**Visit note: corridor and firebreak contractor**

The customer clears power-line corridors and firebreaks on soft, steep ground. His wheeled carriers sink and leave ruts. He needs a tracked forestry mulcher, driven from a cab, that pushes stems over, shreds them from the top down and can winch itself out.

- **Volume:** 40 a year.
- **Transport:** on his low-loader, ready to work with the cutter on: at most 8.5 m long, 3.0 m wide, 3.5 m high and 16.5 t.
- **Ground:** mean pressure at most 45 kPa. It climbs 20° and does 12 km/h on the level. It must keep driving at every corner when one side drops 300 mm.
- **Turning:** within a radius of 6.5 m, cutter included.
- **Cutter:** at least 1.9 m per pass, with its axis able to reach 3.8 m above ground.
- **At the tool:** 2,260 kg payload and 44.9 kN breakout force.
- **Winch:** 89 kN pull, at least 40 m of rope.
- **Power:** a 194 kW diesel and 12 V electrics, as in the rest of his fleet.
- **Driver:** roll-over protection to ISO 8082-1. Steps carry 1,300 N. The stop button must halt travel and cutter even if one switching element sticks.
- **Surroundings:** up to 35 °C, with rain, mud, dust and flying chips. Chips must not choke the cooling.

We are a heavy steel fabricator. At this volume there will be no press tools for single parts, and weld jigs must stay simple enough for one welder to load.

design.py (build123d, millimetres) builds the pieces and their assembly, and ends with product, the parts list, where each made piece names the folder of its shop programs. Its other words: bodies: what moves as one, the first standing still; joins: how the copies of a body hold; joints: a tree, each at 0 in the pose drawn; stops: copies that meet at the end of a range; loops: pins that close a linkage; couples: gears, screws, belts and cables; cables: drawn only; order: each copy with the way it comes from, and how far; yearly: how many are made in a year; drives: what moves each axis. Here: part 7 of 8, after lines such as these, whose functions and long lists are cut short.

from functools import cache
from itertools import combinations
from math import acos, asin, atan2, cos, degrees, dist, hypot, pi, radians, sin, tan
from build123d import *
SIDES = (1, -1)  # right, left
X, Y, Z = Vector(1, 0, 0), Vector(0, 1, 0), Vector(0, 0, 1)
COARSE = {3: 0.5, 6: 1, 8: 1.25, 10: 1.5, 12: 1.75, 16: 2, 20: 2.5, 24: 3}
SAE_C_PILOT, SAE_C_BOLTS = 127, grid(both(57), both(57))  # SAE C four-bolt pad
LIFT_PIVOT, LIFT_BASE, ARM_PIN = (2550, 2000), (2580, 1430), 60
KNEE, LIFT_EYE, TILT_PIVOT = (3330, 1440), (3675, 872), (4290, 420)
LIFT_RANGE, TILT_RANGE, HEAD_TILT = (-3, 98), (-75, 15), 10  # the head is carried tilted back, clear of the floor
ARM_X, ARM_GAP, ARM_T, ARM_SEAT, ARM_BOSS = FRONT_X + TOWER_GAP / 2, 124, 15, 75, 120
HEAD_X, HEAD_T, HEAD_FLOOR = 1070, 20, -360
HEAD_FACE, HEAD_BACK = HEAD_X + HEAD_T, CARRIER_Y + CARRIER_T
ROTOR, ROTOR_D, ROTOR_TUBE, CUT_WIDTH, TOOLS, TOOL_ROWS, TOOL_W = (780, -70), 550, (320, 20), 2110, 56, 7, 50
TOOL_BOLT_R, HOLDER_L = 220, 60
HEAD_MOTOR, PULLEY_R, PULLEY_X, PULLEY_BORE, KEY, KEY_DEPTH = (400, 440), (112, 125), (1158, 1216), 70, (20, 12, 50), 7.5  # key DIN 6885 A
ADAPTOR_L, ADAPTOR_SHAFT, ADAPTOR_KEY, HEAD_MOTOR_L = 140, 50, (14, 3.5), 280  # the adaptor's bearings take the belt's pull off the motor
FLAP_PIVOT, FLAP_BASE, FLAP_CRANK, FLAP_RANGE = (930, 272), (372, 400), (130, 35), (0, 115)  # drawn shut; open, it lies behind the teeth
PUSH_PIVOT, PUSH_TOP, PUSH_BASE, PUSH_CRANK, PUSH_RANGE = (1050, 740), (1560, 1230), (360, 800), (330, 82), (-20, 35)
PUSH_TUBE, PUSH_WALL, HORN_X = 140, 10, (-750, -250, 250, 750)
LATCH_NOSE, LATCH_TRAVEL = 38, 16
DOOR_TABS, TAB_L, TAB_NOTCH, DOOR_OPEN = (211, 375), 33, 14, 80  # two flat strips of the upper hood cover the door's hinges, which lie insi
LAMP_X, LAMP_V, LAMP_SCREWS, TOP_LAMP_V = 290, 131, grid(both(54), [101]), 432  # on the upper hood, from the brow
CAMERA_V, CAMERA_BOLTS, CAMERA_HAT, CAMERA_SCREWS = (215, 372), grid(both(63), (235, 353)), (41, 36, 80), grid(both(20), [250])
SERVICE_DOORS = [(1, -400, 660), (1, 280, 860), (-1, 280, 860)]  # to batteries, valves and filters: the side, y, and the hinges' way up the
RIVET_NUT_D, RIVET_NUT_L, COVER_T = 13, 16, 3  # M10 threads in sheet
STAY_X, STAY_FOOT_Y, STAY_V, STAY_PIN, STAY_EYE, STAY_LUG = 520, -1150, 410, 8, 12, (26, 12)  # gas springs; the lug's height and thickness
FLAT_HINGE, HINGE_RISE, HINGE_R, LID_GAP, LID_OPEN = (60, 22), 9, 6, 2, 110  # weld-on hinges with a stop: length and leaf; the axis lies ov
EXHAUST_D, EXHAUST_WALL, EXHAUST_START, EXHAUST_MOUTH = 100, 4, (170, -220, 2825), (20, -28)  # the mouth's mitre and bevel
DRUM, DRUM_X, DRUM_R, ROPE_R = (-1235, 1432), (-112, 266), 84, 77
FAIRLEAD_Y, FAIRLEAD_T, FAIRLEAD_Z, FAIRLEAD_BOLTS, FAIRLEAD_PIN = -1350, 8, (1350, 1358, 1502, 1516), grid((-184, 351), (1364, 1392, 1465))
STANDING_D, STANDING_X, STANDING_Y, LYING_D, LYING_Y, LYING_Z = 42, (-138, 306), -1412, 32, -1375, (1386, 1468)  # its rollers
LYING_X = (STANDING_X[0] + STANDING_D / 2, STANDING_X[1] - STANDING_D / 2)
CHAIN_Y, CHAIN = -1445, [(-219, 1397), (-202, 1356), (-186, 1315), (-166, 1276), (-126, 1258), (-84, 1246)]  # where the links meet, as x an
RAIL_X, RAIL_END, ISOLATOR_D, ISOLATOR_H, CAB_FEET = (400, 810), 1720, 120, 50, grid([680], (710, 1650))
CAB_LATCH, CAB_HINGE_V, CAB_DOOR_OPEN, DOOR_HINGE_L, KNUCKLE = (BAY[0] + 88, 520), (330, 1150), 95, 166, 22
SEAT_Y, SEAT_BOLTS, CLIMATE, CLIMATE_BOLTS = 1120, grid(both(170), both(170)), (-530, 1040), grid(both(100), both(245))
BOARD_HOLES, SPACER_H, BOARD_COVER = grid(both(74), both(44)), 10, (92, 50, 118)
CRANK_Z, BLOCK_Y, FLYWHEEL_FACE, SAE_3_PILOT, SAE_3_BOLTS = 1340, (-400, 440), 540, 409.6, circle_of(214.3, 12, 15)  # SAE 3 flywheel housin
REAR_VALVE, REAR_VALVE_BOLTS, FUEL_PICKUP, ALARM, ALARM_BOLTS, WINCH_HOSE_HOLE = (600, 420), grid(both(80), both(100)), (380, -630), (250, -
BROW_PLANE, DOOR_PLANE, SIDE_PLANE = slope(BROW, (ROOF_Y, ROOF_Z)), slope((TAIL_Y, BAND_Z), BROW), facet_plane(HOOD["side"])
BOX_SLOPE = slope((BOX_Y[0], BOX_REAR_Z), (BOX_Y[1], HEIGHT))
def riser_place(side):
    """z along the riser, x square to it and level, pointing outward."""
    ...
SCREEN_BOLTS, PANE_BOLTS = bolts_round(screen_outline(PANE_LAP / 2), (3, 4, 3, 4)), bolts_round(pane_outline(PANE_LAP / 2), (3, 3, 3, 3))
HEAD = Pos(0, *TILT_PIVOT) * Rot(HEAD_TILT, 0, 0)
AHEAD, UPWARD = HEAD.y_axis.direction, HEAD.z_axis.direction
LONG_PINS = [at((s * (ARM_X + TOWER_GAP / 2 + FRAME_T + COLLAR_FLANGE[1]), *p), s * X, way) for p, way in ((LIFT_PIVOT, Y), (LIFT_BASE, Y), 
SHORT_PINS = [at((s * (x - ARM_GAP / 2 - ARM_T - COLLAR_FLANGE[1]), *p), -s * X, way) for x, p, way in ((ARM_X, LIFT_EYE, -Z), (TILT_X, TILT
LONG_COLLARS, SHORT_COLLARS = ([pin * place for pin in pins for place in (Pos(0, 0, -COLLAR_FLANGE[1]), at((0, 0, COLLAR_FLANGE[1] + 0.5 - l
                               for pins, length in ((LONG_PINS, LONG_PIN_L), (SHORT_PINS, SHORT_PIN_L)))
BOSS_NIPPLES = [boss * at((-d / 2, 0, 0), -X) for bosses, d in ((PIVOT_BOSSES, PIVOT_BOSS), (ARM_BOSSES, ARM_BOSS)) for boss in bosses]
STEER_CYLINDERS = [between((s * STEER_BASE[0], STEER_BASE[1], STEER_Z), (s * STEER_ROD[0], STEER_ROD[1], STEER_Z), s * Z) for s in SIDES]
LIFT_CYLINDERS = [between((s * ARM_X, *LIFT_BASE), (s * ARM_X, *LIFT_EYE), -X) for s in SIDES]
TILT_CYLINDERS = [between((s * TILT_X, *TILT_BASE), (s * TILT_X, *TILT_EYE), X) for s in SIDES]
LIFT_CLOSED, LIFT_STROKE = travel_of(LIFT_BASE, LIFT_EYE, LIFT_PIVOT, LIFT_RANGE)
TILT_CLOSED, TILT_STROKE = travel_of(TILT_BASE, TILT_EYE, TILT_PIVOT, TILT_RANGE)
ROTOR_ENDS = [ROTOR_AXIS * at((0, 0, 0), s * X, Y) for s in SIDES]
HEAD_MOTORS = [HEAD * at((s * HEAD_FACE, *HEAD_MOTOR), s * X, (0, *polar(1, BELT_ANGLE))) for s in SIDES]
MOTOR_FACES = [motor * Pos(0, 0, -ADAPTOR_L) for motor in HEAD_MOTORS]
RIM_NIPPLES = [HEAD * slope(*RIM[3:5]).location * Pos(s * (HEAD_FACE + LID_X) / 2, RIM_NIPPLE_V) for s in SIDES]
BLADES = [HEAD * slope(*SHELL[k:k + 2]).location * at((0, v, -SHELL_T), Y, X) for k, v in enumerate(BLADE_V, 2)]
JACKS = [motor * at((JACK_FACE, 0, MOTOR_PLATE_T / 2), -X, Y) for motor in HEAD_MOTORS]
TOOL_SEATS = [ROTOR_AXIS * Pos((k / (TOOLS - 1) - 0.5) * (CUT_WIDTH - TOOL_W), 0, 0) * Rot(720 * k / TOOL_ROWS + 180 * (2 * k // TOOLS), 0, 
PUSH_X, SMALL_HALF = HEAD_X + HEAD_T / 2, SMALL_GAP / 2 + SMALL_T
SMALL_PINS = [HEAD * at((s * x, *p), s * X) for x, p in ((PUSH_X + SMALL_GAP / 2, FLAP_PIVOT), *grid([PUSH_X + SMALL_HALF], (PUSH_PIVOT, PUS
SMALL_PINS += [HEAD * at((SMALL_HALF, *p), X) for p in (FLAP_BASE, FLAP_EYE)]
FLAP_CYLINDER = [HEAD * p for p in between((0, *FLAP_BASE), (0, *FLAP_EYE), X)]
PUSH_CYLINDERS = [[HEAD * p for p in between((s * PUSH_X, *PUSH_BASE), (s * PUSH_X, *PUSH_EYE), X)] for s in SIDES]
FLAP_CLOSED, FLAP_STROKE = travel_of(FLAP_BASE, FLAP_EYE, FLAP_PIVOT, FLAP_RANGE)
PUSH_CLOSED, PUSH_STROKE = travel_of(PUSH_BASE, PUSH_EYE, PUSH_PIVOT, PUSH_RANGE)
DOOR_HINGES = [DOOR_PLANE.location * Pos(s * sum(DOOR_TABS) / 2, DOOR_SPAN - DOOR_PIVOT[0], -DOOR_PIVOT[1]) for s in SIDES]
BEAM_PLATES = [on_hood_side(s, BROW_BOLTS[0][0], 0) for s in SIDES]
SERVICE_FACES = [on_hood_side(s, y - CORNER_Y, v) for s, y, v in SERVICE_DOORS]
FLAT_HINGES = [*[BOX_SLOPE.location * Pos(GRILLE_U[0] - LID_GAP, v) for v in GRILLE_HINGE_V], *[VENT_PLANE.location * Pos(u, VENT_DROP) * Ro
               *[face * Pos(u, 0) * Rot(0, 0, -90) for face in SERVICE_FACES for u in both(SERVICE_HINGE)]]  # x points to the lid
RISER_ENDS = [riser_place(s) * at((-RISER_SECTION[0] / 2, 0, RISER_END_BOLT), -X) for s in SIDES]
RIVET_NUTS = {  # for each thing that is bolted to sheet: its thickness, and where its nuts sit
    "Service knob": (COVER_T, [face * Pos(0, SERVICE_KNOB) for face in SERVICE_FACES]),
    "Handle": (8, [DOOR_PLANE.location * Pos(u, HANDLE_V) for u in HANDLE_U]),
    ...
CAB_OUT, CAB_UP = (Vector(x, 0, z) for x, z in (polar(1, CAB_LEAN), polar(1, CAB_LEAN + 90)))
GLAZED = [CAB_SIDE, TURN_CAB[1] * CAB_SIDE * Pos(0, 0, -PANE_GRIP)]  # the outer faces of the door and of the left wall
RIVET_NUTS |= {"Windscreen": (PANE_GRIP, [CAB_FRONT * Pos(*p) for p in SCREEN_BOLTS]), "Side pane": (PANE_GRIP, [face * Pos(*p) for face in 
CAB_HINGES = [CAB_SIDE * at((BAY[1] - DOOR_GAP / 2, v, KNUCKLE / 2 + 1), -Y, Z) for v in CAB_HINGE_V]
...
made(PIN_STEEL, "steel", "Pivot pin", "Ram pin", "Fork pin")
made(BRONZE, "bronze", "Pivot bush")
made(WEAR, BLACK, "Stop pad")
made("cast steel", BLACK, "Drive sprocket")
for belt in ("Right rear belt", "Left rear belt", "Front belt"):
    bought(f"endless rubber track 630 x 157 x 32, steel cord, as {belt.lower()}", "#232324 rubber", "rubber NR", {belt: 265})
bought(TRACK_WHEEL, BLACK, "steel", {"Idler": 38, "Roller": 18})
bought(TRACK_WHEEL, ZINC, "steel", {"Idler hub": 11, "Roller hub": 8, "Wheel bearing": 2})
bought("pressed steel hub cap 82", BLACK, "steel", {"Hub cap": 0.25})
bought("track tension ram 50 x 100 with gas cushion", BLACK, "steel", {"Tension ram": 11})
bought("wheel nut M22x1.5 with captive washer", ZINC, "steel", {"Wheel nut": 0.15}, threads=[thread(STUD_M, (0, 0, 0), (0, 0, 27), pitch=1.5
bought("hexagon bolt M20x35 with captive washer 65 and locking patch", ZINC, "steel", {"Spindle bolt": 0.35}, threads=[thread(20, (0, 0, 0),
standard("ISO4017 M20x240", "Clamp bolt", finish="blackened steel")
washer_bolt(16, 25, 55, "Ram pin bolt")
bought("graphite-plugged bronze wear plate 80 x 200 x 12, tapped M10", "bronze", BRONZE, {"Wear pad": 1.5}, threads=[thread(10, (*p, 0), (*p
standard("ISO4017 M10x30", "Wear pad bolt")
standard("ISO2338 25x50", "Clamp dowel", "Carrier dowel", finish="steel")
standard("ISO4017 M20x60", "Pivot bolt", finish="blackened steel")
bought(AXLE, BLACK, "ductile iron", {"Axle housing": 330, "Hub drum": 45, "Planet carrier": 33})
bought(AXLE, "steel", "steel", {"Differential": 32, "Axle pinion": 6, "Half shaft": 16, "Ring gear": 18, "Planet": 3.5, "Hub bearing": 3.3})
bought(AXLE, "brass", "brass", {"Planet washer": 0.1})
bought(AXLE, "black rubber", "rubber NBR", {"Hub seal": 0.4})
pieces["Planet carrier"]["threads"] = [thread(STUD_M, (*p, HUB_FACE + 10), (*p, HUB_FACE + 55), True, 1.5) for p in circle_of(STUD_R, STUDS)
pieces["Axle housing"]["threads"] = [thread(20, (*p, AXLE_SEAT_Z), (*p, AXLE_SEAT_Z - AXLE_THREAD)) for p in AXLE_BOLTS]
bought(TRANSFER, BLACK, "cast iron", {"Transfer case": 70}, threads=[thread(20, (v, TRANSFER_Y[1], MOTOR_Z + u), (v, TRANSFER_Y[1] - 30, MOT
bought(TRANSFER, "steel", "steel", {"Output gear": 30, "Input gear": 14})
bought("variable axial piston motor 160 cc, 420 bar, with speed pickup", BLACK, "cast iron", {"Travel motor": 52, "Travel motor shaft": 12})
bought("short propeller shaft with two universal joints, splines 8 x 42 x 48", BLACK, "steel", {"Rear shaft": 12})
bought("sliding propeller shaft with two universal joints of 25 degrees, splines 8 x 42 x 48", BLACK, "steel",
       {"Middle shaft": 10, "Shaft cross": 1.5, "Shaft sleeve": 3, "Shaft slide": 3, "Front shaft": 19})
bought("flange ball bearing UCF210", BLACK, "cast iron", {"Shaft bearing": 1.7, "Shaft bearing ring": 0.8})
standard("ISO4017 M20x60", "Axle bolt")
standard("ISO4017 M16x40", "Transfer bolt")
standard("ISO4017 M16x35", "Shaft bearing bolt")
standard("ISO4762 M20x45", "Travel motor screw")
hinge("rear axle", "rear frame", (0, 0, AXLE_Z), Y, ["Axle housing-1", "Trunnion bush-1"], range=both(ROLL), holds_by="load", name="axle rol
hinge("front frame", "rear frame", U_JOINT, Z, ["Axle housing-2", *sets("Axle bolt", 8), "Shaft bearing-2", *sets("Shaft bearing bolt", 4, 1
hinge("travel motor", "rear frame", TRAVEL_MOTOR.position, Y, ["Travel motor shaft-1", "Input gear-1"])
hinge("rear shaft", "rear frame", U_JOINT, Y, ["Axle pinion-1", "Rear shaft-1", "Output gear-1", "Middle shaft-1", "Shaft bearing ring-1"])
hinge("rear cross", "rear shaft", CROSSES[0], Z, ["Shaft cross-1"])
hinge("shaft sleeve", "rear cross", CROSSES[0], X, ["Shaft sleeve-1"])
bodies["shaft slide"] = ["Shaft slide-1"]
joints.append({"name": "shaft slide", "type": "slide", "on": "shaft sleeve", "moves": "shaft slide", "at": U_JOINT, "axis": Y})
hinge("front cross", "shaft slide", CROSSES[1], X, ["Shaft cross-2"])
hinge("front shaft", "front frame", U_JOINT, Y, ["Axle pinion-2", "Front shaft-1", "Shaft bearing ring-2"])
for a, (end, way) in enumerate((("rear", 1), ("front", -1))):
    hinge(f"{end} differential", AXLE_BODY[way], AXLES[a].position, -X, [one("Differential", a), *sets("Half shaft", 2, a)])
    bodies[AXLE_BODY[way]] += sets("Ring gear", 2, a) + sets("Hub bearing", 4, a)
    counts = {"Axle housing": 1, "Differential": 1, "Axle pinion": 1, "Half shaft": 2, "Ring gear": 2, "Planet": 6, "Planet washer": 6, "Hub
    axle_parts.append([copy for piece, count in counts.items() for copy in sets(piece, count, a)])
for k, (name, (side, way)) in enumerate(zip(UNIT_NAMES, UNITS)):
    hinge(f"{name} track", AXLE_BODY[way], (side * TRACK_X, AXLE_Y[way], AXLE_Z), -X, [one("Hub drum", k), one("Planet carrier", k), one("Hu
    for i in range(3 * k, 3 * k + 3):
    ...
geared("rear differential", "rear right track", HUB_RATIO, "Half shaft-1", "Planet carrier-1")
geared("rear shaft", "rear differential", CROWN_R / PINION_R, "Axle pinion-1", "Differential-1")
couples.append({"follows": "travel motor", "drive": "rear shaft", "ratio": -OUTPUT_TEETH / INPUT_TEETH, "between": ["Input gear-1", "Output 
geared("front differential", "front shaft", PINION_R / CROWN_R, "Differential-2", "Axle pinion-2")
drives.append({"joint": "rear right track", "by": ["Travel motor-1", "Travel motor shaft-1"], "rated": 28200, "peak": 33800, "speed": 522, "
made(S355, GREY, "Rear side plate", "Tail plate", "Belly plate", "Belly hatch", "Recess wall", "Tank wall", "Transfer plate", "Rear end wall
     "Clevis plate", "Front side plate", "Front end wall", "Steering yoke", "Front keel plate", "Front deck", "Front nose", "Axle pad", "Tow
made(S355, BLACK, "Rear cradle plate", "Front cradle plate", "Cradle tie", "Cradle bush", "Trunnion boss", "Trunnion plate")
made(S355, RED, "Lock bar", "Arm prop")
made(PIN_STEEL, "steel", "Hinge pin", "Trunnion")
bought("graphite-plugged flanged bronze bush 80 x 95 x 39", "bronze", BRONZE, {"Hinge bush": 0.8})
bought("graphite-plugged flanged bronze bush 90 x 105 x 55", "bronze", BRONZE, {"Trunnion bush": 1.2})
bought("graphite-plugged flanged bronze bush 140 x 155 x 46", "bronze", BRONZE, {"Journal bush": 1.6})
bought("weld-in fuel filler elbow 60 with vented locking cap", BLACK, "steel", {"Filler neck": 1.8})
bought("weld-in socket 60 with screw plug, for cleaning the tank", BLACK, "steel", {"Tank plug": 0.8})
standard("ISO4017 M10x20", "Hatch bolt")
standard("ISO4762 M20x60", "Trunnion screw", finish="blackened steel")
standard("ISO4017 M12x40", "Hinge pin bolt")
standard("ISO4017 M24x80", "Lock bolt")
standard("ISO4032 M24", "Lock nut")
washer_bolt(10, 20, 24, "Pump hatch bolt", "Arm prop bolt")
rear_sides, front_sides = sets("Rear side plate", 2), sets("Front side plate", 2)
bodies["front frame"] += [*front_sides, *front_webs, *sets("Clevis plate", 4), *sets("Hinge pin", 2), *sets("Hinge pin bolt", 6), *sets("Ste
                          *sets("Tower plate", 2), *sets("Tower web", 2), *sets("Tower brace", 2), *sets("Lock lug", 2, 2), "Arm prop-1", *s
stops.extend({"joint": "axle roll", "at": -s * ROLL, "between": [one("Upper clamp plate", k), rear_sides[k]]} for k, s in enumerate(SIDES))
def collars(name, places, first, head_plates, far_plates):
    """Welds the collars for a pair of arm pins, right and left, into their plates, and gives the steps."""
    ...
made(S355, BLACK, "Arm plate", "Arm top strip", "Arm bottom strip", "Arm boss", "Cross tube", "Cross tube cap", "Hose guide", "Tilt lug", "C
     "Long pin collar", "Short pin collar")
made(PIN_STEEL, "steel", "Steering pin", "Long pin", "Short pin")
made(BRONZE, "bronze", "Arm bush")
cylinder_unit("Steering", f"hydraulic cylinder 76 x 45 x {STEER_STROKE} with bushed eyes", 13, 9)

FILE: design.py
cylinder_unit("Lift", f"hydraulic cylinder 102 x 63 x {LIFT_STROKE} with bushed eyes and load-holding valve", 42, 34)
cylinder_unit("Tilt", f"hydraulic cylinder 102 x 63 x {TILT_STROKE} with bushed eyes and load-holding valve", 34, 28)
washer_bolt(16, 25, 55, "Steering pin bolt")
washer_bolt(20, 35, 78, "Arm pin bolt")
arm_plates, long_pins, short_pins, pin_bolts = sets("Arm plate", 4), sets("Long pin", 6), sets("Short pin", 6), sets("Arm pin bolt", 12)
pin_stops, arm_nipples, long_collars, short_collars = sets("Pin stop", 16), sets("Grease nipple", 10)[6:], sets("Long pin collar", 12), sets("Short pin collar", 12)
bodies["front frame"] += [*sets("Steering pin", 2, 1), *sets("Steering pin bolt", 2, 1), *long_pins[:4], *pin_bolts[:4], *pin_stops[:4], *pin_stops[14:], *long_collars[:8]]
hinge("arms", "front frame", (ARM_X, *LIFT_PIVOT), X, [*arm_plates, *sets("Arm top strip", 2), *sets("Arm bottom strip", 2), *sets("Arm boss", 4), *sets("Arm bush", 8), "Cross tube-1", *sets("Cross tube cap", 2), "Hose guide-1",
                                                      *sets("Tilt lug", 4), *short_pins[:4], *pin_bolts[6:10], *pin_stops[6:10], *short_collars[:8], *arm_nipples], range=LIFT_RANGE, name="lift")
hinge("head", "arms", (ARM_X, *TILT_PIVOT), X, ["Carrier plate-1", *sets("Carrier ear", 4), *sets("Tilt ear", 4), *long_pins[4:], *short_pins[4:], *pin_bolts[4:6], *pin_bolts[10:],
                                               *pin_stops[4:6], *pin_stops[10:12], *long_collars[8:], *short_collars[8:]], range=TILT_RANGE, after={"lift": 45}, name="tilt")  # with the arms down, the ground ends the dumping
steering_cylinders, lift_cylinders, tilt_cylinders = ([cylinder(name, k, base, end, places[k]) for k in range(2)] for name, base, end, places in (
    ("Steering", "rear frame", "front frame", STEER_CYLINDERS), ("Lift", "front frame", "arms", LIFT_CYLINDERS), ("Tilt", "arms", "head", TILT_CYLINDERS)))
drives += [{"joint": "steering", "by": steering_cylinders[0], "rated": 30000, "peak": 44000, "speed": 20, "brake": True},  # 112 kN pushing and 73 kN pulling: 44 kNm straight, 30 at full lock
           {"joint": "lift", "by": lift_cylinders[0], "rated": 190000, "peak": 230000, "speed": 15, "brake": True},  # 405 kN: 224 kNm at full reach against a load of 149, and 115 at the top against 93
           {"joint": "tilt", "by": tilt_cylinders[0], "rated": 59000, "peak": 100000, "speed": 30, "brake": True}]  # 251 kN pulling, on 235 to 400
join("weld", "Cross tube-1", [*arm_plates, *sets("Tilt lug", 4), *sets("Cross tube cap", 2), "Hose guide-1"])
join("weld", "Carrier plate-1", sets("Carrier ear", 4) + sets("Tilt ear", 4))
for stop, seat in zip(pin_stops, [*long_collars[::2], *short_collars[::2], *sets("Steering lug", 4)[1::2], *["Steering yoke-2"] * 2]):
    join("weld", stop, seat)
arm_weldment = [put("Cross tube-1"), put("Hose guide-1", Z), *[put(one("Tilt lug", k), SIDES[k // 2] * X, 600) for k in range(4)]]
for k, s in enumerate(SIDES):
    strips, bosses = [one("Arm top strip", k), one("Arm bottom strip", k)], [one("Arm boss", k), one("Arm boss", k + 2)]
    join("weld", arm_plates[2 * k:2 * k + 2], strips + bosses)
    arm_weldment += [put(names, s * X) for names in (arm_plates[2 * k], strips, arm_plates[2 * k + 1], bosses, one("Cross tube cap", k))]
for k in range(4):
    join("press", sets("Arm bush", 2, k), one("Arm boss", k))
arm_weldment += [step for first, forks in ((0, arm_plates), (2, sets("Tilt lug", 4))) for step in collars("Short pin collar", SHORT_COLLARS, first, forks[::2], forks[1::2])]
carrier_weldment = [put("Carrier plate-1"), put(sets("Carrier ear", 4) + sets("Tilt ear", 4), -AHEAD), *collars("Long pin collar", LONG_COLLARS, 4, sets("Carrier ear", 4)[1::2], sets("Carrier ear", 4)[::2]),
                    *collars("Short pin collar", SHORT_COLLARS, 4, sets("Tilt ear", 4)[::2], sets("Tilt ear", 4)[1::2])]
arm_weldment += [put(sets("Arm bush", 8)[k::2], s * X, 80) for k, s in enumerate(SIDES)]
arm_weldment += [put(nipple, place.z_axis.direction, 60) for nipple, place in zip(arm_nipples, BOSS_NIPPLES[4:])]


def pinned(first, pins, places, bolt_offset=0):
    """The steps for a pair of arm pins, right and left, with their stops and retaining bolts."""
    return [step for k in (first, first + 1) for step in (put(pin_stops[k + bolt_offset], places[k].z_axis.direction, 20), put(pins[k], places[k].z_axis.direction, 180 if places is SHORT_PINS else 260),
                                                          put(pin_bolts[k + bolt_offset], -places[k].z_axis.direction, 40))]


steering_steps = [put(pin_stops[12:], Z, 20), put(sets("Steering pin", 4), Z, 120), put(sets("Steering pin bolt", 4), -Z, 40)]
arm_steps = [*[put(unit, Y + Z, 1500) for unit in lift_cylinders], *pinned(2, long_pins, LONG_PINS), *group("arms", arm_weldment, Y + Z, 1500), *pinned(0, long_pins, LONG_PINS),
             *pinned(0, short_pins, SHORT_PINS, 6), *[put(unit, Y + Z * 0.3, 1000) for unit in tilt_cylinders], *pinned(2, short_pins, SHORT_PINS, 6),
             *group("tool carrier", carrier_weldment, AHEAD, 500),
             *pinned(4, long_pins, LONG_PINS), *pinned(4, short_pins, SHORT_PINS, 6)]

# ---- Mulching head: 280 l/min through two motors of 80 cc turn the rotor at 1,570 rpm
made(S355, RED, "Head side plate", "Head back plate", "Head shell", "Head deck", "Drive rim", "Drive lid", "Lid post", "Motor plate", "Jack block", "Motor cover",
     "Flap plate", "Flap tube", "Flap cheek", "Flap lug", "Flap anchor", "Push anchor", "Anchor packer", "Side boss")
made(S355, BLACK, "Rotor tube", "Rotor disc", "Balance weight", "Tool holder", "Push leg", "Push tube", "Push tube cap", "Push horn")
made(WEAR, RED, "Skid", "Counter blade")
made(PIN_STEEL, "steel", "Rotor stub", "Small pin")
bought("curtain of 10 mm round-link chain, 2090 x 220, on its strip", ZINC, "steel", {"Chain curtain": 31})
bought("forged mulcher tooth with carbide tip", "steel", "hardened steel", {"Tooth": 1.2}, threads=[thread(16, (0, 0, TOOL_BOLT_R), (0, 28, TOOL_BOLT_R))])
bought("pair of flange housings with spherical roller bearings 22216, one locating and one floating", BLACK, "cast iron", {"Rotor bearing": 15, "Floating bearing": 15, "Rotor bearing ring": 2})
bought("graphite-plugged bronze bush 30 x 38 x 27", "bronze", BRONZE, {"Small bush": 0.1})
bought("parallel key DIN 6885 A 20x12x50", "steel", "steel", {"Pulley key": 0.1})
bought("V-belt pulley 4 SPB 250", "blackened steel", "cast iron", {"Rotor pulley": 17})
bought("V-belt pulley 4 SPB 224", "blackened steel", "cast iron", {"Motor pulley": 14})
bought("banded V-belt 4 SPB 2020, aramid cord, 95 kW", "black rubber", "rubber CR", {"Rotor belt": 1.7})
bought("variable axial piston motor 80 cc, 400 bar, SAE C, with relief valves, flushing valve and speed pickup", BLACK, "cast iron", {"Head motor": 32, "Head motor shaft": 7})
ADAPTOR = "overhung-load adaptor SAE C with keyed shaft 50"
bought(ADAPTOR, BLACK, "cast iron", {"Motor adaptor": 14}, threads=[thread(12, (*p, z), (*p, z + 22 * s)) for p in SAE_C_BOLTS for z, s in ((0, -1), (-ADAPTOR_L, 1))])
bought(ADAPTOR, "steel", "steel", {"Adaptor shaft": 6}, threads=[thread(20, (0, 0, PULLEY_X[1] - HEAD_FACE - 1), (0, 0, PULLEY_X[1] - HEAD_FACE - 41))])
bought("manifold with relief valves and quick couplers, 300 l/min", ZINC, "steel", {"Head manifold": 27})
cylinder_unit("Flap", f"hydraulic cylinder 50 x 30 x {FLAP_STROKE} with spherical eyes", 4, 2.5)
cylinder_unit("Push", f"hydraulic cylinder 50 x 30 x {PUSH_STROKE} with spherical eyes", 5, 3.5)
standard("ISO4017 M20x45", "Carrier bolt")
standard("ISO4017 M10x30", "Curtain bolt")
standard("ISO4017 M16x80", "Tooth bolt")
standard("ISO4017 M16x40", "Rotor bearing bolt")
standard("ISO4762 M12x40", "Stub screw", "Adaptor screw")
standard("ISO4762 M12x45", "Head motor screw")
standard("ISO4762 M12x90", "Jack screw")
standard("ISO4032 M12", "Jack nut")
washer_bolt(12, 45, 28, "Motor plate bolt")
washer_bolt(8, 16, 20, "Motor cover bolt")
washer_bolt(10, 20, 24, "Lid bolt", "Manifold bolt")
washer_bolt(20, 35, 90, "Pulley bolt")
washer_bolt(12, 20, 42, "Small pin bolt")
head_sides, small_pins, small_bolts = sets("Head side plate", 2), sets("Small pin", 10), sets("Small pin bolt", 10)
holders, teeth, tooth_bolts = (sets(name, TOOLS) for name in ("Tool holder", "Tooth", "Tooth bolt"))
small = lambda *numbers: [names[k] for names in (small_pins, small_bolts) for k in numbers]
rotor_bearings, rim_nipples = ["Rotor bearing-1", "Floating bearing-1"], sets("Grease nipple", 2, 5)
bodies["head"] += [*head_sides, "Head back plate-1", *sets("Carrier bolt", 8), "Head shell-1", "Head deck-1", "Head manifold-1", "Chain curtain-1", *sets("Curtain bolt", 5), *small(4, 5, 8), *rotor_bearings, *rim_nipples,
                   *[c for name in ("Manifold bolt", "Push anchor", "Anchor packer", "Side boss", "Small bush") for c in sets(name, 4)],
                   *[c for name in ("Counter blade", "Skid", "Drive rim", "Drive lid", "Motor cover", "Carrier dowel", "Motor adaptor", "Head motor", "Rotor belt", "Flap anchor",
                                    "Motor plate", "Jack block", "Jack screw", "Jack nut") for c in sets(name, 2)],
                   *[c for name in ("Lid post", "Lid bolt", "Motor cover bolt", "Head motor screw", "Adaptor screw", "Motor plate bolt") for c in sets(name, 8)], *sets("Rotor bearing bolt", 12)]
hinge("rotor", "head", (ROTOR_ENDS[0] * Pos(0, 0, HEAD_FACE + 38)).position, -X,
      ["Rotor tube-1", *holders, *teeth, *tooth_bolts, *sets("Stub screw", 16), *sets("Balance weight", 4), *[c for name in ("Rotor disc", "Rotor stub", "Rotor bearing ring", "Pulley key", "Rotor pulley", "Pulley bolt") for c in sets(name, 2)]])
hinge("flap", "head", (HEAD * Pos(HEAD_X, *FLAP_PIVOT)).position, X, ["Flap plate-1", "Flap tube-1", *sets("Flap cheek", 4), *sets("Flap lug", 2), *small(0, 1, 9)], range=FLAP_RANGE)
hinge("push bar", "head", (HEAD * Pos(PUSH_X, *PUSH_PIVOT)).position, X, ["Push tube-1", *sets("Push tube cap", 2), *sets("Push leg", 4), *sets("Push horn", 4), *small(2, 3, 6, 7)], range=PUSH_RANGE)
flap_cylinder, push_cylinders = cylinder("Flap", 0, "head", "flap", FLAP_CYLINDER), [cylinder("Push", k, "head", "push bar", PUSH_CYLINDERS[k]) for k in range(2)]
drives += [{"joint": "rotor", "by": ["Head motor-1", "Head motor shaft-1"], "rated": 890, "peak": 1020, "speed": 9400},  # both motors at 350 and 400 bar
           {"joint": "flap", "by": flap_cylinder, "rated": 1300, "peak": 5200, "speed": 45, "brake": True},
           {"joint": "push bar", "by": push_cylinders[0], "rated": 12500, "peak": 26800, "speed": 15, "brake": True}]
join("weld", head_sides, ["Head back plate-1", "Head shell-1", "Head deck-1"])
join("weld", "Head deck-1", ["Head back plate-1", "Head shell-1"])
join("weld", sets("Flap anchor", 2), ["Head back plate-1", "Head deck-1"])
join("press", sets("Carrier dowel", 2), "Head back plate-1")
join("weld", "Flap tube-1", ["Flap plate-1", *sets("Flap cheek", 4)[::2]])
join("weld", "Head shell-1", ["Head back plate-1", *sets("Counter blade", 2)])
join("weld", "Rotor tube-1", sets("Rotor disc", 2) + holders)
join("weld", "Flap plate-1", sets("Flap cheek", 4)[::2] + sets("Flap lug", 2))
join("weld", "Push tube-1", sets("Push leg", 4) + sets("Push horn", 4) + sets("Push tube cap", 2))
rotor_steps = [put("Rotor tube-1"), *[put(one("Rotor disc", k), s * X, 50) for k, s in enumerate(SIDES)]]
for names, way in ((holders, lambda seat: seat.z_axis.direction), (teeth, lambda seat: seat.y_axis.direction), (tooth_bolts, lambda seat: -seat.y_axis.direction)):
    rotor_steps += [put(names[start + row:start + TOOLS // 2:TOOL_ROWS], way(TOOL_SEATS[start + row]), 120) for start in (0, TOOLS // 2) for row in range(TOOL_ROWS)]
head_steps = [put("Head shell-1"), *[put(one("Counter blade", k), blade.y_axis.direction, 100) for k, blade in enumerate(BLADES)], put("Head back plate-1", -AHEAD), put("Head deck-1", UPWARD, 400),
              put(sets("Flap anchor", 2), UPWARD, 400)]
for k, s in enumerate(SIDES):
    packers, anchors = sets("Anchor packer", 2, k), sets("Push anchor", 2, k)
    outside = [one("Skid", k), one("Drive rim", k), *sets("Lid post", 4, k), one("Jack block", k), *sets("Side boss", 2, k), packers[1]]
    join("weld", *sets("Flap cheek", 2, k))
    join("weld", head_sides[k], [*outside, packers[0]])
    join("weld", one("Rotor disc", k), sets("Balance weight", 2, k))
    for packer, anchor, bush, boss in zip(packers, anchors, sets("Small bush", 2, k), sets("Side boss", 2, k)):
        join("weld", packer, anchor)
        join("press", bush, boss)
    rotor_steps += [put(sets("Balance weight", 2, k), s * X, 30)]
    head_steps += [put(head_sides[k], s * X), *[put(names, s * X) for names in (*outside, anchors[1], sets("Small bush", 2, k))], put(packers[0], -s * X), put(anchors[0], -s * X),
                   put(rim_nipples[k], RIM_NIPPLES[k].z_axis.direction, 30)]
flap_steps = [put("Flap plate-1"), put("Flap tube-1", -UPWARD - AHEAD), put(sets("Flap lug", 2), UPWARD + AHEAD), *[put(one("Flap cheek", k), SIDES[k // 2] * X) for k in range(4)]]
pin_steps = [step for pin, bolt, place in zip(small_pins, small_bolts, SMALL_PINS) for step in (put(pin, place.z_axis.direction, 70), put(bolt, -place.z_axis.direction, 30))]
head_steps += [put(sets("Carrier dowel", 2), -AHEAD, 60), *group("flap", flap_steps, AHEAD, 500), *pin_steps[:4], *group("rotor", rotor_steps, -UPWARD, 700)]
for k, s in enumerate(SIDES):
    hinge(f"head motor {k + 1}", "head", HEAD_MOTORS[k].position, -X, [one("Head motor shaft", k), one("Adaptor shaft", k), one("Motor pulley", k), one("Pulley bolt", k + 2)])
    couples.append({"follows": f"head motor {k + 1}", "drive": "rotor", "between": [one("Motor pulley", k), one("Rotor pulley", k)], "belt": one("Rotor belt", k)})
    motor = [put([one("Motor adaptor", k), one("Adaptor shaft", k)]), put([one("Head motor", k), one("Head motor shaft", k)], -s * X, 80),
             *[put(screw, path=[-s * X * 43, (MOTOR_FACES[k] * Pos(*p)).position - MOTOR_FACES[k].position]) for screw, p in zip(sets("Adaptor screw", 4, k), SAE_C_BOLTS)]]
    head_steps += [put(one("Motor plate", k), s * X), put(sets("Motor plate bolt", 4, k), s * X), *[put(one(name, k), JACKS[k].z_axis.direction, 100) for name in ("Jack nut", "Jack screw")],
                   *group(f"head drive {k + 1}", motor, path=[-s * X * 200, UPWARD * 600]),
                   *[put(names, s * X) for names in (sets("Head motor screw", 4, k), one("Rotor stub", k), sets("Stub screw", 8, k), [rotor_bearings[k], one("Rotor bearing ring", k)],
                                                     sets("Rotor bearing bolt", 6, k))],
                   put(one("Pulley key", k), path=[ROTOR_ENDS[k].y_axis.direction * 20, s * X * 200]),
                   *[put([one(a, k), one(b, k + c)], s * X) for a, b, c in (("Rotor pulley", "Motor pulley", 0), ("Pulley bolt", "Pulley bolt", 2))],
                   put(one("Rotor belt", k), in_place="wound"),
                   put(one("Drive lid", k), s * X), put(sets("Lid bolt", 4, k), s * X, 50)]
push_steps = [put("Push tube-1"), *[put(one("Push horn", k), X if HORN_X[k] > 0 else -X, 1000) for k in (1, 0, 2, 3)], *[put(one("Push leg", k), SIDES[k // 2] * X) for k in range(4)],
              *[put(one("Push tube cap", k), s * X) for k, s in enumerate(SIDES)]]
head_steps += [put("Head manifold-1", path=[AHEAD * 74, UPWARD * 500]), put(sets("Manifold bolt", 4), AHEAD, 40), put(sets("Motor cover", 2), UPWARD, 500), put(sets("Motor cover bolt", 4), -AHEAD, 50), put(sets("Motor cover bolt", 4, 1), UPWARD, 50),
               *group("push bar", push_steps, UPWARD, 500), *[put(unit, UPWARD) for unit in (flap_cylinder, *push_cylinders)], *pin_steps[4:],
               put("Chain curtain-1", -AHEAD), put(sets("Curtain bolt", 5), -AHEAD, 50)]
head_steps = [*group("head", head_steps, AHEAD, 500), put(sets("Carrier bolt", 8), -AHEAD, 55)]

# ---- Hood, deck and winch
made(S235, GREY, "Right corner panel", "Left corner panel", "Right hood side", "Left hood side", "Upper hood", "Hood front", "Service door", "Rear door", "Camera guard", "Top box",
     "Top box right", "Top box left", "Top box front", "Top box floor", "Grille", "Side guard", "Right corner box", "Left corner box", "Corner box floor", "Right loop handle", "Left loop handle",
     "Bulkhead", "Exhaust flange", "Vent panel", "Partition")
made(S355, GREY, "Hinge beam", "Beam plate", "Hinge arm", "Door lug", "Stay lug", "Hood lug",
     "Door striker", "Limb riser", "Riser cap", "Guard rib", "Riser lug", "Right sill", "Left sill", "Rear deck", "Corner box lug", "Shelf back", "Shelf plate", "Shelf rib")
made("stainless steel 304", "#141414 paint", "Exhaust stub", "Exhaust riser", "Exhaust tip")
bought("weld-on hinge 166", GREY, "steel", {"Door hinge pin": 0.5, "Door hinge leaf": 0.2})
bought("weld-on flat hinge 60 x 44 with a stop at 110 degrees", GREY, "steel", {"Hinge base": 0.07, "Hinge flap": 0.04})
bought("star knob 40 with stud M10x20", "black plastic", "PA6", {"Star knob": 0.035}, threads=[thread(10, (0, 0, 0), (0, 0, -20), True)])
bought("rubber collar bush 40 x 25 with steel sleeve", "black rubber", "rubber NR", {"Riser bush": 0.05})
bought("ribbed blanking plug 40", "#3a3e43 plastic", "HDPE", {"Shelf plug": 0.008})
bought("weld-in stainless paddle latch with lock and inside release, sprung", "chrome", "stainless steel 304", {"Latch body": 0.5, "Latch paddle": 0.15})
bought("bridge handle 178", "black plastic", "PA6-GF30", {"Door handle": 0.12})
bought("LED work lamp 12 V 24 W", "#f2f2f2 plastic", "aluminium", {"Work lamp": 0.8}, threads=[thread(8, (*p, 0), (*p, -12)) for p in LAMP_SCREWS])
bought("LED reversing lamp 12 V 6 W, self-adhesive", "#ffffff plastic", "PC", {"Top lamp": 0.06})
bought("reversing camera 12 V 3 W", "black plastic", "aluminium", {"Camera": 0.3}, threads=[thread(3, (*p, CAMERA_HAT[1] - 3), (*p, CAMERA_HAT[1] - 11)) for p in CAMERA_SCREWS])
WINCH = "planetary winch 89 kN with hydraulic motor, spring brake and 46 m of rope"
bought(WINCH, "#3a3e43 paint", "cast iron", {"Winch body": 52}, threads=[thread(12, (x, FAIRLEAD_Y, z), (x, FAIRLEAD_Y + 25, z)) for x, z in FAIRLEAD_BOLTS])
bought(WINCH, ZINC, "steel", {"Winch drum": 38})
bought("four-roller fairlead", "#3a3e43 paint", "steel", {"Fairlead": 11, "Standing roller": 1.3, "Lying roller": 1.9})
pieces["Fairlead"]["threads"] = [thread(10, (CHAIN[0][0], CHAIN_Y + 5, CHAIN[0][1]), (CHAIN[0][0], CHAIN_Y + 30, CHAIN[0][1])),
                                 *[thread(8, (x, STANDING_Y, FAIRLEAD_Z[3]), (x, STANDING_Y, FAIRLEAD_Z[3] - 12)) for x in STANDING_X]]
bought("grease nipple M8", ZINC, "steel", {"Grease nipple": 0.006}, threads=[thread(8, (0, 0, 0), (0, 0, -7), True)])
bought("winch hook with its stowing chain", "chrome", "steel", {"Hook": 1.2})
bought("winch hook with its stowing chain", "blackened steel", "steel", {"Hook chain": 0.6})
GAS_SPRING = "gas spring 8/18, 300 N, with a lock at full stroke"
bought(GAS_SPRING, BLACK, "steel", {"Stay barrel": 0.3})
bought(GAS_SPRING, "chrome", "steel", {"Stay rod": 0.12})
bought("shoulder screw ISO 7379 8x12, M6, with locking patch", "blackened steel", "steel", {"Stay screw": 0.012}, threads=[thread(6, (0, 0, 0), (0, 0, -11), True)])
bought("shoulder screw ISO 7379 12x12, M10, with locking patch", "blackened steel", "steel", {"Door hinge screw": 0.035}, threads=[thread(10, (0, 0, 0), (0, 0, -16), True)])
bought("flush blind rivet nut M10", ZINC, "steel", {"Rivet nut": 0.007}, threads=[thread(10, (0, 0, -5), (0, 0, -RIVET_NUT_L))])
washer_bolt(10, 20, 24, "Camera guard bolt", "Top box bolt", "Riser bolt", "Vent panel bolt")
washer_bolt(10, 16, 24, "Brow bolt")
washer_bolt(10, 35, 24, "Exhaust flange bolt")
washer_bolt(10, 50, 40, "Riser end bolt")
washer_bolt(10, 25, 24, "Handle bolt")
standard("ISO4017 M12x20", "Hood bolt")
standard("ISO4017 M8x16", "Lamp bolt", "Shelf screw")
standard("ISO4017 M10x16", "Recess bolt")
standard("ISO4762 M3x8", "Camera screw", finish="blackened steel")
standard("ISO4017 M16x30", "Corner box bolt")
standard("ISO4017 M24x50", "Shelf bolt")
standard("ISO4017 M16x30", "Winch bolt")
standard("ISO4017 M12x25", "Fairlead bolt")
standard("ISO4017 M10x25", "Chain bolt")
unset = iter(sets("Rivet nut", sum(len(seats) for grip, seats in RIVET_NUTS.values())))
rivet_nuts = {name: [next(unset) for seat in seats] for name, (grip, seats) in RIVET_NUTS.items()}


def set_nuts(name, sheet, k=0, share=1, onward=()):
    """Sets the k-th share of those rivet nuts in their sheet, and gives the step; onward: the rest of their way, where they can't come straight."""
    each = len(rivet_nuts[name]) // share
    nuts = rivet_nuts[name][k * each:(k + 1) * each]
    join("crimp", nuts, sheet)
    return put(nuts, path=[RIVET_NUTS[name][1][k * each].z_axis.direction * 30, *onward])


def stay(k, door, way_out, last_way_out):
    """Hangs the k-th gas spring between the frame and a door, and gives its steps: the spring, its screw at the door, its screw at the frame."""
    bodies[door] += [one("Stay screw", 2 * k + 1)]
    way = -STAYS[k][0].x_axis.direction
    return [put(cylinder("Stay", k, "rear frame", door, STAYS[k]), path=[way * 30, *way_out]), put(one("Stay screw", 2 * k + 1), path=[way * 30, *way_out]),
            put(one("Stay screw", 2 * k), path=[way * 30, *last_way_out])]

def lid(name, k, sheet, skin, screws, seats, copies=(), holds_by="hand"):
    """Hangs a lid on the k-th pair of flat hinges; its screws come out first. Gives the steps that weld the hinges on."""
    bases, flaps, place = sets("Hinge base", 2, k), sets("Hinge flap", 2, k), FLAT_HINGES[2 * k]
    undone = {screw.lower().replace("-", " "): 360 * 20 / COARSE[10] for screw in screws}
    hinge(name, "rear frame", (place * Pos(0, 0, HINGE_RISE)).position, -place.y_axis.direction, [sheet, *flaps, *copies], range=(0, LID_OPEN), after=undone, holds_by=holds_by)
    for (label, turns), screw, seat in zip(undone.items(), screws, seats):
        hinge(label, "rear frame", seat.position, seat.z_axis.direction, [screw], type="screw", pitch=COARSE[10], range=(0, turns), comes_out=True)
    stops.extend([{"joint": name, "at": 0, "between": [sheet, skin]}, {"joint": name, "at": LID_OPEN, "between": [flaps[0], bases[0]]}])
    join("weld", bases, skin)
    join("weld", flaps, sheet)
    return [put([base, flap], place.z_axis.direction, 30) for base, flap in zip(bases, flaps)]


# Open, the door's weight gives 61 N m and the two gas springs 84
hinge("rear door", "rear frame", DOOR_HINGES[0].position, -X, ["Rear door-1", *sets("Door lug", 2), "Latch body-1", "Door handle-1", *sets("Handle bolt", 2), *rivet_nuts["Handle"], "Stay lug-2", "Stay lug-4"],
      range=(0, DOOR_OPEN), after={"rear latch": LATCH_TRAVEL}, holds_by=["Stay barrel-1", "Stay rod-1"])
hinge("winch", "rear frame", (0, *DRUM), X, ["Winch drum-1"])
for k in range(2):  # the rope turns them
    hinge(f"standing roller {k + 1}", "rear frame", (STANDING_X[k], STANDING_Y, DRUM[1]), Z, [one("Standing roller", k)])
    hinge(f"lying roller {k + 1}", "rear frame", (sum(LYING_X) / 2, LYING_Y, LYING_Z[k]), X, [one("Lying roller", k)])
drives.append({"joint": "winch", "by": ["Winch body-1", "Winch drum-1"], "rated": 3600, "peak": 4000, "speed": 190, "brake": True})
hood_sides, corners, sills = ([f"{side} {name}-1" for side in ("Right", "Left")] for name in ("hood side", "corner panel", "sill"))
box_walls = ["Top box right-1", "Top box left-1", "Top box front-1"]
join("weld", hood_sides, ["Upper hood-1", "Hood front-1", "Bulkhead-1"])
join("weld", "Partition-1", ["Top box-1", "Top box floor-1", "Top box front-1"])
join("weld", "Exhaust riser-1", ["Exhaust stub-1", "Exhaust tip-1"])
join("weld", "Hinge beam-1", sets("Beam plate", 2) + sets("Hinge arm", 2))
join("glue", "Intake seal-1", "Partition-1")
join("press", "Shelf plug-1", "Shelf back-1")
join("weld", "Upper hood-1", "Hood front-1")
join("weld", "Rear door-1", [*sets("Door lug", 2), "Latch body-1", "Stay lug-2", "Stay lug-4"])
join("linked", "Hook-1", "Hook chain-1")
join("glue", "Top lamp-1", "Upper hood-1")
join("weld", ["Top box-1", "Top box floor-1"], box_walls)
join("weld", "Top box-1", "Top box floor-1")
join("weld", "Rear deck-1", [*sills, "Recess wall-1", "Tank wall-1", "Door striker-1"])
join("weld", "Shelf back-1", ["Shelf plate-1", *sets("Shelf rib", 3), "Right loop handle-1", "Left loop handle-1"])
join("weld", "Shelf plate-1", sets("Shelf rib", 3))
hood_steps = [put("Upper hood-1"), put("Hood front-1", Y)]
deck_steps, tail_steps = [put("Rear deck-1", Z), put("Door striker-1", Z)], []
for k, (s, side) in enumerate(zip(SIDES, ("Right", "Left"))):
    join("weld", hood_sides[k], [corners[k], one("Side guard", k), one("Guard rib", k)])
    join("weld", one("Side guard", k), one("Guard rib", k))
    join("weld", sills[k], [rear_sides[k], *sets("Hood lug", 2, k), one("Stay lug", 2 * k)])
    join("weld", rear_sides[k], one("Corner box lug", k))
    join("weld", f"{side} corner box-1", one("Corner box floor", k))
    hood_steps += [put(hood_sides[k], s * X), put(corners[k], s * X - Y)]
    deck_steps += [put(one("Corner box lug", k), s * X), put(sills[k], Z), put([*sets("Hood lug", 2, k), one("Stay lug", 2 * k)], Z)]
    tail_steps += [*group(f"{side.lower()} corner box", [put(f"{side} corner box-1"), put(one("Corner box floor", k), -Z)], s * X, 400), put(sets("Corner box bolt", 2, k), -Y, 50)]
OUT_OF_DOOR, OUT_OF_BROW = DOOR_PLANE.z_dir, BROW_PLANE.z_dir
hinge_beam = [put("Hinge beam-1"), put(sets("Hinge arm", 2), Z), *[put(one("Beam plate", k), s * X) for k, s in enumerate(SIDES)]]
hood_steps += [put("Rear door-1", -OUT_OF_DOOR - Z, 500), put(["Latch body-1", "Latch paddle-1"], OUT_OF_DOOR, 100),
               put(["Stay lug-2", "Stay lug-4", *sets("Door lug", 2)], path=[-OUT_OF_DOOR * 10, -Z * 800]), *group("hinge beam", hinge_beam, -Z, 700),
               *[step for k, s in enumerate(SIDES) for step in (put(sets("Brow bolt", 2, k), BEAM_PLATES[k].z_axis.direction, 40), put(one("Door hinge screw", k), path=[s * X * 40, -Z * 700]))],
               put("Bulkhead-1", -Z, 1000), set_nuts("Handle", "Rear door-1"), put("Door handle-1", OUT_OF_DOOR, 100), put(sets("Handle bolt", 2), OUT_OF_DOOR, 50),
               set_nuts("Camera guard", "Upper hood-1"), set_nuts("Top box", "Upper hood-1"),
               put(sets("Work lamp", 2), path=[-OUT_OF_BROW * 5, -Z * 40, Y * 25, -Z * 800]), put([*sets("Lamp bolt", 4), "Top lamp-1"], OUT_OF_BROW, 50),
               *group("camera", [put("Camera guard-1"), put("Camera-1", -OUT_OF_BROW, 100), put(sets("Camera screw", 2), OUT_OF_BROW, 30)], OUT_OF_BROW, 100),
               put(sets("Camera guard bolt", 4), OUT_OF_BROW, 50)]
door_stays = [stay(k, "rear door", [-Z * 800], [Y * 130, X * (WINCH_HOSE_HOLE[0] - s * (STAY_X - 27)), Y * (WINCH_HOSE_HOLE[1] - STAY_FOOT_Y - 130), -Z * 120, -Y * 300]) for k, s in enumerate(SIDES)]
hood_steps += [step for steps in door_stays for step in steps[:2]]
knobs = sets("Star knob", 5)
for k, ((s, _, _), face) in enumerate(zip(SERVICE_DOORS, SERVICE_FACES)):
    name, door, skin, (foot, eye) = f"service door {k + 1}", one("Service door", k), hood_sides[s < 0], sets("Stay lug", 11)[5 + 2 * k:7 + 2 * k]
    outward, down = face.z_axis.direction, [-face.z_axis.direction * 60, -Z * 1000]
    join("weld", foot, skin)
    join("weld", eye, door)
    hood_steps += [set_nuts("Service knob", skin, k, 3), put(door, outward), *lid(name, k + 2, door, skin, [knobs[k + 2]], [RIVET_NUTS["Service knob"][1][k]], [eye], [one("Stay barrel", k + 3), one("Stay rod", k + 3)]),
                   put([foot, eye], path=down), *stay(k + 3, name, down, down), put(knobs[k + 2], outward, 50)]
box_steps = [put("Top box floor-1"), *[put(wall, Z) for wall in (*box_walls, "Partition-1")], put("Intake seal-1", X, 100), put("Top box-1", Z - Y), *[set_nuts(name, "Top box-1") for name in ("Grille knob", "Vent panel")],
             set_nuts("Exhaust flange", box_walls[0]), put("Exhaust flange-1", X, 50), put(sets("Exhaust flange bolt", 4), X, 50), put("Vent panel-1", Z - X),
             *lid("vent panel", 1, "Vent panel-1", box_walls[1], sets("Vent panel bolt", 2), RIVET_NUTS["Vent panel"][1]), put(sets("Vent panel bolt", 2), BOX_SLOPE.z_dir, 40)]
hood_steps = [*group("hood", hood_steps, path=[DOOR_PLANE.y_dir * 16, Z * 1400]), *[put(sets("Hood bolt", 2, k), s * X, 50) for k, s in enumerate(SIDES)], *[steps[2] for steps in door_stays],
              *group("top box", box_steps, Z, 500), put(sets("Top box bolt", 4), Z, 50),
              *group("exhaust outlet", [put("Exhaust stub-1"), put("Exhaust riser-1", X), put("Exhaust tip-1", X)], X),
              put("Exhaust clamp bolt-1", Z, 400), put("Grille-1", Z), *lid("grille", 0, "Grille-1", "Top box-1", knobs[:2], RIVET_NUTS["Grille knob"][1]), put(knobs[:2], BOX_SLOPE.z_dir, 50)]
for k, s in enumerate(SIDES):
    join("weld", one("Riser cap", k), one("Limb riser", k))
    hood_steps += [put(one("Guard rib", k), s * X), put(one("Limb riser", k), s * X), set_nuts("Riser end", one("Limb riser", k), k, 2), put(one("Riser cap", k), -riser_place(s).z_axis.direction, 30), set_nuts("Riser", one("Limb riser", k), k, 2),
                   put(one("Side guard", k), s * X), put(sets("Riser bolt", 3, k), riser_place(s).x_axis.direction, 50)]
shelf_steps = [put("Shelf back-1"), put("Shelf plate-1", Z), put(sets("Shelf rib", 3), -Y), put(["Right loop handle-1", "Left loop handle-1"], -Y),
               put(["Winch body-1", "Winch drum-1"], Z), put(sets("Winch bolt", 8), Z), put(["Fairlead-1", *sets("Standing roller", 2), *sets("Lying roller", 2)], -Y),
               put(sets("Fairlead bolt", len(FAIRLEAD_BOLTS)), -Y, 100), put(sets("Grease nipple", 2), Z, 30),
               put(["Hook chain-1", "Hook-1"], -Y), put(["Chain bolt-1", "Shelf plug-1", "Shelf screw-1"], -Y, 50)]
tail_steps += [*[put(one("Recess bolt", k), -s * X, 40) for k, s in enumerate(SIDES)], *group("winch shelf", shelf_steps, -Y, 500), put(sets("Shelf bolt", 4), -Y, 200)]

# ---- Cab
made(S355, GREY, "Cab rail", "Cab floor", "Cab post", "Cab header", "Cab side rail", "Cab roof", "Escape hatch", "Cab door", "Cab striker", "Door stop", "Door flange", "Stay post",
     "Rail gusset", "Outrigger", "Mount block", "Cab side sill", "Cab cross sill", "Visor")
made("rubber EPDM", "black rubber", "Hatch seal", "Windscreen gasket", "Side gasket")
made(S235, GREY, "Cab rear wall", "Cab front wall", "Cab side wall", "Board cover", "Ladder guard", "Ladder hanger", "Ladder tread", "Step loop", "Rung", "Grab rail")
made("FR4", "green", "Relay board")
bought("hard-coated polycarbonate glazing 12, front, cut and drilled", "clear", "PC", {"Windscreen": 21})
bought("hard-coated polycarbonate glazing 12, side, cut and drilled", "clear", "PC", {"Side pane": 13})
STATION = "air-sprung seat with belt and seat switch, two CAN joysticks, touch screen 12 V 15 W and two-channel stop button"
bought(STATION, "#26272a plastic", "steel", {"Seat": 62, "Joystick": 0.6, "Touch screen": 1.8})
bought(STATION, "#d01818 plastic", "PA6", {"Stop button": 0.05})
bought("cab heater and air conditioner, blower 12 V 180 W", "black plastic", "PP", {"Climate unit": 19})
bought("mobile machine controller 12 V 20 W, two CAN buses, 24 valve outputs of 3 A", "aluminium", "aluminium", {"Controller": 1.3})
bought("telematics modem 12 V 3 W", "black plastic", "ABS", {"Modem": 0.25})
bought("brass spacer M3x10, male and female", "brass", "brass", {"Board spacer": 0.002}, threads=[thread(3, (0, 0, 0), (0, 0, -6), True), thread(3, (0, 0, SPACER_H), (0, 0, SPACER_H - 7))])
bought("inductive door switch 12 V, range 20, self-adhesive", "black plastic", "ABS", {"Door switch": 0.03})
bought("cable grommet 90 x 10", "black rubber", "rubber EPDM", {"Grommet": 0.05})
bought("self-adhesive hollow EPDM sponge seal 25 x 16", "black rubber", "foam", {"Door seal": 0.35})
bought("ROPS cab mount 120 x 50 with collar and steel sleeve", "black rubber", "steel", {"Cab mount": 1.6})
bought("rebound pad 100 on a catch washer of 10, for a ROPS mount", "black rubber", "steel", {"Rebound pad": 0.75})
bought("cup square bolt DIN 603 M10x35", ZINC, "steel", {"Escape hatch bolt": 0.035}, threads=[thread(10, (0, 0, -9), (0, 0, -35), True)])
bought("wing nut DIN 315 M10", ZINC, "steel", {"Wing nut": 0.035}, threads=[thread(10, (0, 0, 0), (0, 0, 12))])
washer_bolt(10, 20, 24, "Floor bolt")
washer_bolt(10, 35, 30, "Pane bolt")
standard("ISO4017 M24x160", "Cab bolt")
standard("ISO4032 M24", "Cab nut")
standard("ISO4762 M6x12", "Controller screw")
standard("ISO4762 M6x8", "Board cover screw")
standard("ISO4762 M3x6", "Board screw")
door_bolts, wall_bolts, screen_bolts = sets("Pane bolt", len(PANE_BOLTS)), sets("Pane bolt", len(PANE_BOLTS), 1), sets("Pane bolt", 2 * len(PANE_BOLTS) + len(SCREEN_BOLTS))[2 * len(PANE_BOLTS):]
hinge("cab door", "rear frame", CAB_HINGES[0].position, CAB_UP, ["Cab door-1", "Side pane-1", "Side gasket-1", *door_bolts, *rivet_nuts["Side pane"][:len(PANE_BOLTS)], "Grab rail-2",
                                                                 *sets("Door hinge leaf", 2), "Latch body-2", "Stay lug-5"],
      range=(0, CAB_DOOR_OPEN), after={"cab latch": LATCH_TRAVEL}, holds_by=["Stay barrel-3", "Stay rod-3"])
for k, door in enumerate(("rear", "cab")):
    body, paddle = one("Latch body", k), one("Latch paddle", k)
    bodies[f"{door} latch"] = [paddle]
    joints.append({"name": f"{door} latch", "type": "slide", "on": f"{door} door", "moves": f"{door} latch", "at": LATCHES[k].position, "axis": LATCHES[k].y_axis.direction,
                   "range": (0, LATCH_TRAVEL), "holds_by": [body, paddle]})  # its own spring keeps it shut
    stops.extend({"joint": f"{door} latch", "at": end, "between": [paddle, body]} for end in (0, LATCH_TRAVEL))
stops += [{"joint": "rear door", "at": 0, "between": ["Rear door-1", "Door striker-1"]}, {"joint": "cab door", "at": 0, "between": ["Cab door-1", "Cab striker-1"]},
          {"joint": "cab door", "at": CAB_DOOR_OPEN, "between": ["Cab door-1", "Door stop-1"]}]
posts, cab_rails = sets("Cab post", 4), sets("Cab rail", 2)
rear_posts, front_posts = [posts[0], posts[3]], posts[1:3]
join("weld", posts, ["Cab floor-1", "Cab roof-1"])
join("weld", rear_posts, ["Cab header-1", "Cab cross sill-1", "Cab rear wall-1"])
join("weld", front_posts, ["Cab header-2", "Cab cross sill-2", "Cab front wall-1"])
join("weld", posts[:2], ["Cab side rail-1", "Cab side sill-1"])
join("weld", posts[2:], ["Cab side rail-2", "Cab side sill-2", "Cab side wall-1"])
join("weld", "Cab roof-1", [*sets("Cab header", 2), *sets("Cab side rail", 2), "Visor-1"])
join("weld", "Cab floor-1", [*sets("Cab side sill", 2), *sets("Cab cross sill", 2), *sets("Mount block", 4)])
join("weld", "Cab side wall-1", ["Cab side rail-2", "Cab side sill-2"])
join("weld", "Grab rail-1", posts[0])
for k, wall in enumerate(("Cab rear wall-1", "Cab front wall-1")):
    join("weld", wall, [one("Cab header", k), one("Cab cross sill", k)])
    join("weld", one("Cab side sill", k), sets("Mount block", 2, k))
    join("weld", one("Riser lug", k), rear_posts[k])
join("weld", "Cab striker-1", posts[0])
join("weld", [*sets("Door hinge pin", 2), "Door stop-1"], posts[1])
join("glue", "Door switch-1", posts[0])
join("weld", "Cab door-1", [*sets("Door hinge leaf", 2), "Latch body-2", "Stay lug-5", "Grab rail-2"])
join("weld", "Stay post-1", "Cab side rail-1")
join("weld", "Door flange-1", [*posts[:2], "Cab side rail-1", "Cab side sill-1"])
join("glue", "Door seal-1", "Door flange-1")
for k, s in enumerate(SIDES):
    stiffeners = [*sets("Rail gusset", 2, k), one("Outrigger", k)]
    join("weld", cab_rails[k], [rear_sides[k], *stiffeners])
    join("weld", rear_sides[k], stiffeners)
    deck_steps += [put(stiffeners, Z, 600)]
join("weld", ["Ladder guard-1", "Ladder hanger-1"], [cab_rails[0], "Ladder tread-1"])
join("weld", "Step loop-1", ["Ladder tread-1", *sets("Rung", 2)])
deck_steps += [put(cab_rails, Z), put(["Ladder guard-1", "Ladder hanger-1"], X), put("Ladder tread-1", X),
               *group("steps", [put("Step loop-1"), put("Rung-1", Z, 800), put("Rung-2", Z, 500)], -Z, 100)]
cab_steps = [put("Cab floor-1"), put(sets("Mount block", 4), Z), put(posts, Z), put(["Cab side sill-1", "Cab side rail-1"], X), put(["Cab side sill-2", "Cab side rail-2"], -X), put("Cab cross sill-1", -Y), put("Cab cross sill-2", Y),
             put("Cab side wall-1", -X), put("Cab rear wall-1", -Y), put("Cab front wall-1", Y),
             put("Cab header-1", -Y), put("Cab header-2", Y), put("Cab roof-1", Z), put("Visor-1", -Z), put("Stay post-1", -CAB_UP, 50), put("Door flange-1", X),
             put("Grab rail-1", Y, 100), put(sets("Riser lug", 2), -Y, 100), *[put(one("Riser bush", k), -end.z_axis.direction, 40) for k, end in enumerate(RISER_ENDS)],
             set_nuts("Windscreen", "Cab front wall-1", onward=[-Z * 100, Y * 200]), set_nuts("Side pane", "Cab side wall-1", 1, 2), put(sets("Grommet", 2), Z, 50), put("Climate unit-1", path=[Z * 140, X * 1500]),
             put(["Controller-1", "Modem-1", *sets("Board spacer", 4)], Y, 200), put("Relay board-1", Y, 100), put(sets("Board screw", 4) + sets("Controller screw", 6), Y, 200),
             put("Board cover-1", Y, 100), put(sets("Board cover screw", 2), Y, 40), put(["Seat-1", *sets("Joystick", 2), "Touch screen-1", "Stop button-1"], path=[Z * 10 + Y * 50, Z * 125, X * 1500]),
             put(sets("Floor bolt", 8), path=[Z * 200, X * 1500]), *[put(name, path=[Y * 30, -Z * 100, Y * 200]) for name in ("Windscreen gasket-1", "Windscreen-1")], put(screen_bolts, path=[Y * 45, -Z * 100, Y * 200]),
             put(sets("Work lamp", 2, 1), path=[-Y * 2, -Z * 200]), put(sets("Lamp bolt", 4, 1), Y, 40),
             *[put(names, GLAZED[1].z_axis.direction, 100) for names in ("Side gasket-2", "Side pane-2", wall_bolts)], put("Hatch seal-1", Z), put("Escape hatch-1", Z), put(sets("Escape hatch bolt", 4), Z, 40),
             *[put(one("Wing nut", k), path=[-Z * 200, X * 1500]) for k in range(4)], put("Door seal-1", X)]
door_steps = [put("Cab door-1"), put("Grab rail-2", -CAB_OUT, 100), set_nuts("Side pane", "Cab door-1", 0, 2)]
cab_steps = [put(sets("Cab mount", 4), Z), *group("cab", cab_steps, Z, 1700), *[put(one("Cab bolt", k), path=[Z * 170, -X * SIDES[k // 2] * 150, Z * 750, Y * (SEAT_Y + 180 - mount.position.Y), X * 1500]) for k, mount in enumerate(CAB_MOUNTS)],
             put(sets("Rebound pad", 4), -Z, 70), put(sets("Cab nut", 4), -Z, 50), *[put(one("Riser end bolt", k), end.z_axis.direction, 70) for k, end in enumerate(RISER_ENDS)],
             *group("cab door", door_steps, CAB_OUT),
             *[put([one("Door hinge pin", k), one("Door hinge leaf", k)], CAB_OUT, 100) for k in range(2)], put(["Latch body-2", "Latch paddle-2"], CAB_OUT, 100),
             put("Cab striker-1", path=[CAB_UP * 100, Y * 400, X * 400]), put("Door switch-1", path=[Y * 400, X * 400]), put("Stay lug-5", path=[-CAB_OUT * 50, -CAB_UP * 300, CAB_OUT * 500]),
             *stay(2, "cab door", [-CAB_UP * 300, CAB_OUT * 500], [-CAB_UP * 300, CAB_OUT * 500]), put(["Side gasket-1", "Door stop-1"], CAB_OUT), put("Side pane-1", CAB_OUT), put(door_bolts, CAB_OUT, 50)]

# ---- Engine bay
made(S355, GREY, "Engine bracket")
made(S235, GREY, "Oil tank outer", "Oil tank inner", "Oil tank end", "Oil tank floor", "Suction pipe", "Urea tank plate")
ENGINE = "diesel motor 6.7 l, 194 kW at 2,200 rpm, with starter 12 V, alternator 140 A, air conditioning compressor, air cleaner and exhaust treatment"
bought(ENGINE, "#7d1418 paint", "cast iron", {"Engine": 470}, threads=[thread(10, (v, FLYWHEEL_FACE, CRANK_Z + u), (v, FLYWHEEL_FACE - 25, CRANK_Z + u)) for u, v in SAE_3_BOLTS])
bought(ENGINE, "steel", "steel", {"Crankshaft": 95})
bought(ENGINE, "steel", "stainless steel 304", {"Exhaust can": 68}, threads=[thread(10, Vector(EXHAUST_START) + Vector(35, 0, EXHAUST_D / 2 + 8), Vector(EXHAUST_START) + Vector(35, 0, EXHAUST_D / 2))])
bought(ENGINE, "black plastic", "PP", {"Air cleaner": 14})
bought("pump stack: travel 135 cc at 420 bar, tool 130 cc at 400 bar, work 72 cc at 248 bar", BLACK, "cast iron", {"Pump stack": 190, "Pump shaft": 35})
COOLER = "cooler pack for water (110 kW), charge air (40 kW), oil (60 kW, bypass 2 bar) and refrigerant, with reversing fan 800 on a hydraulic motor 28 cc"
bought(COOLER, BLACK, "aluminium", {"Cooler": 175})
bought(COOLER, "black plastic", "PA6-GF30", {"Fan": 9})
bought("self-adhesive EPDM foam ring 170 x 125 x 14", "black rubber", "foam", {"Intake seal": 0.02})
bought("fail-safe rubber-metal mount 120 x 50, M16", "black rubber", "steel", {"Isolator": 1.4}, threads=[thread(16, (0, 0, z), (0, 0, z + 22 * s)) for z, s in ((0, 1), (ISOLATOR_H, -1))])
bought("tank-top return filter 250 l/min with bypass, filler and breather", "aluminium", "aluminium", {"Oil filter": 3})
bought("starter battery 12 V 100 Ah with hold-down feet", "black plastic", "PP", {"Battery": 27})
bought("remote-controlled battery master switch 12 V 300 A with fuses of 20 and 40 A", "#d01818 plastic", "PA6", {"Master switch": 0.7})
bought("proportional valve block for steering, fan and winch, with outlets for brake and differential locks, coils 12 V 1.5 A", BLACK, "cast iron", {"Rear valve": 22})
bought("proportional valve block for lift, tilt, flap and push bar, coils 12 V 1.5 A", BLACK, "cast iron", {"Work valve": 34})
bought("reversing alarm 12 V 5 W", "black plastic", "PA6", {"Alarm": 0.3})
bought("weld-in fuel pick-up with return and level sender", ZINC, "steel", {"Fuel pickup": 1.2})
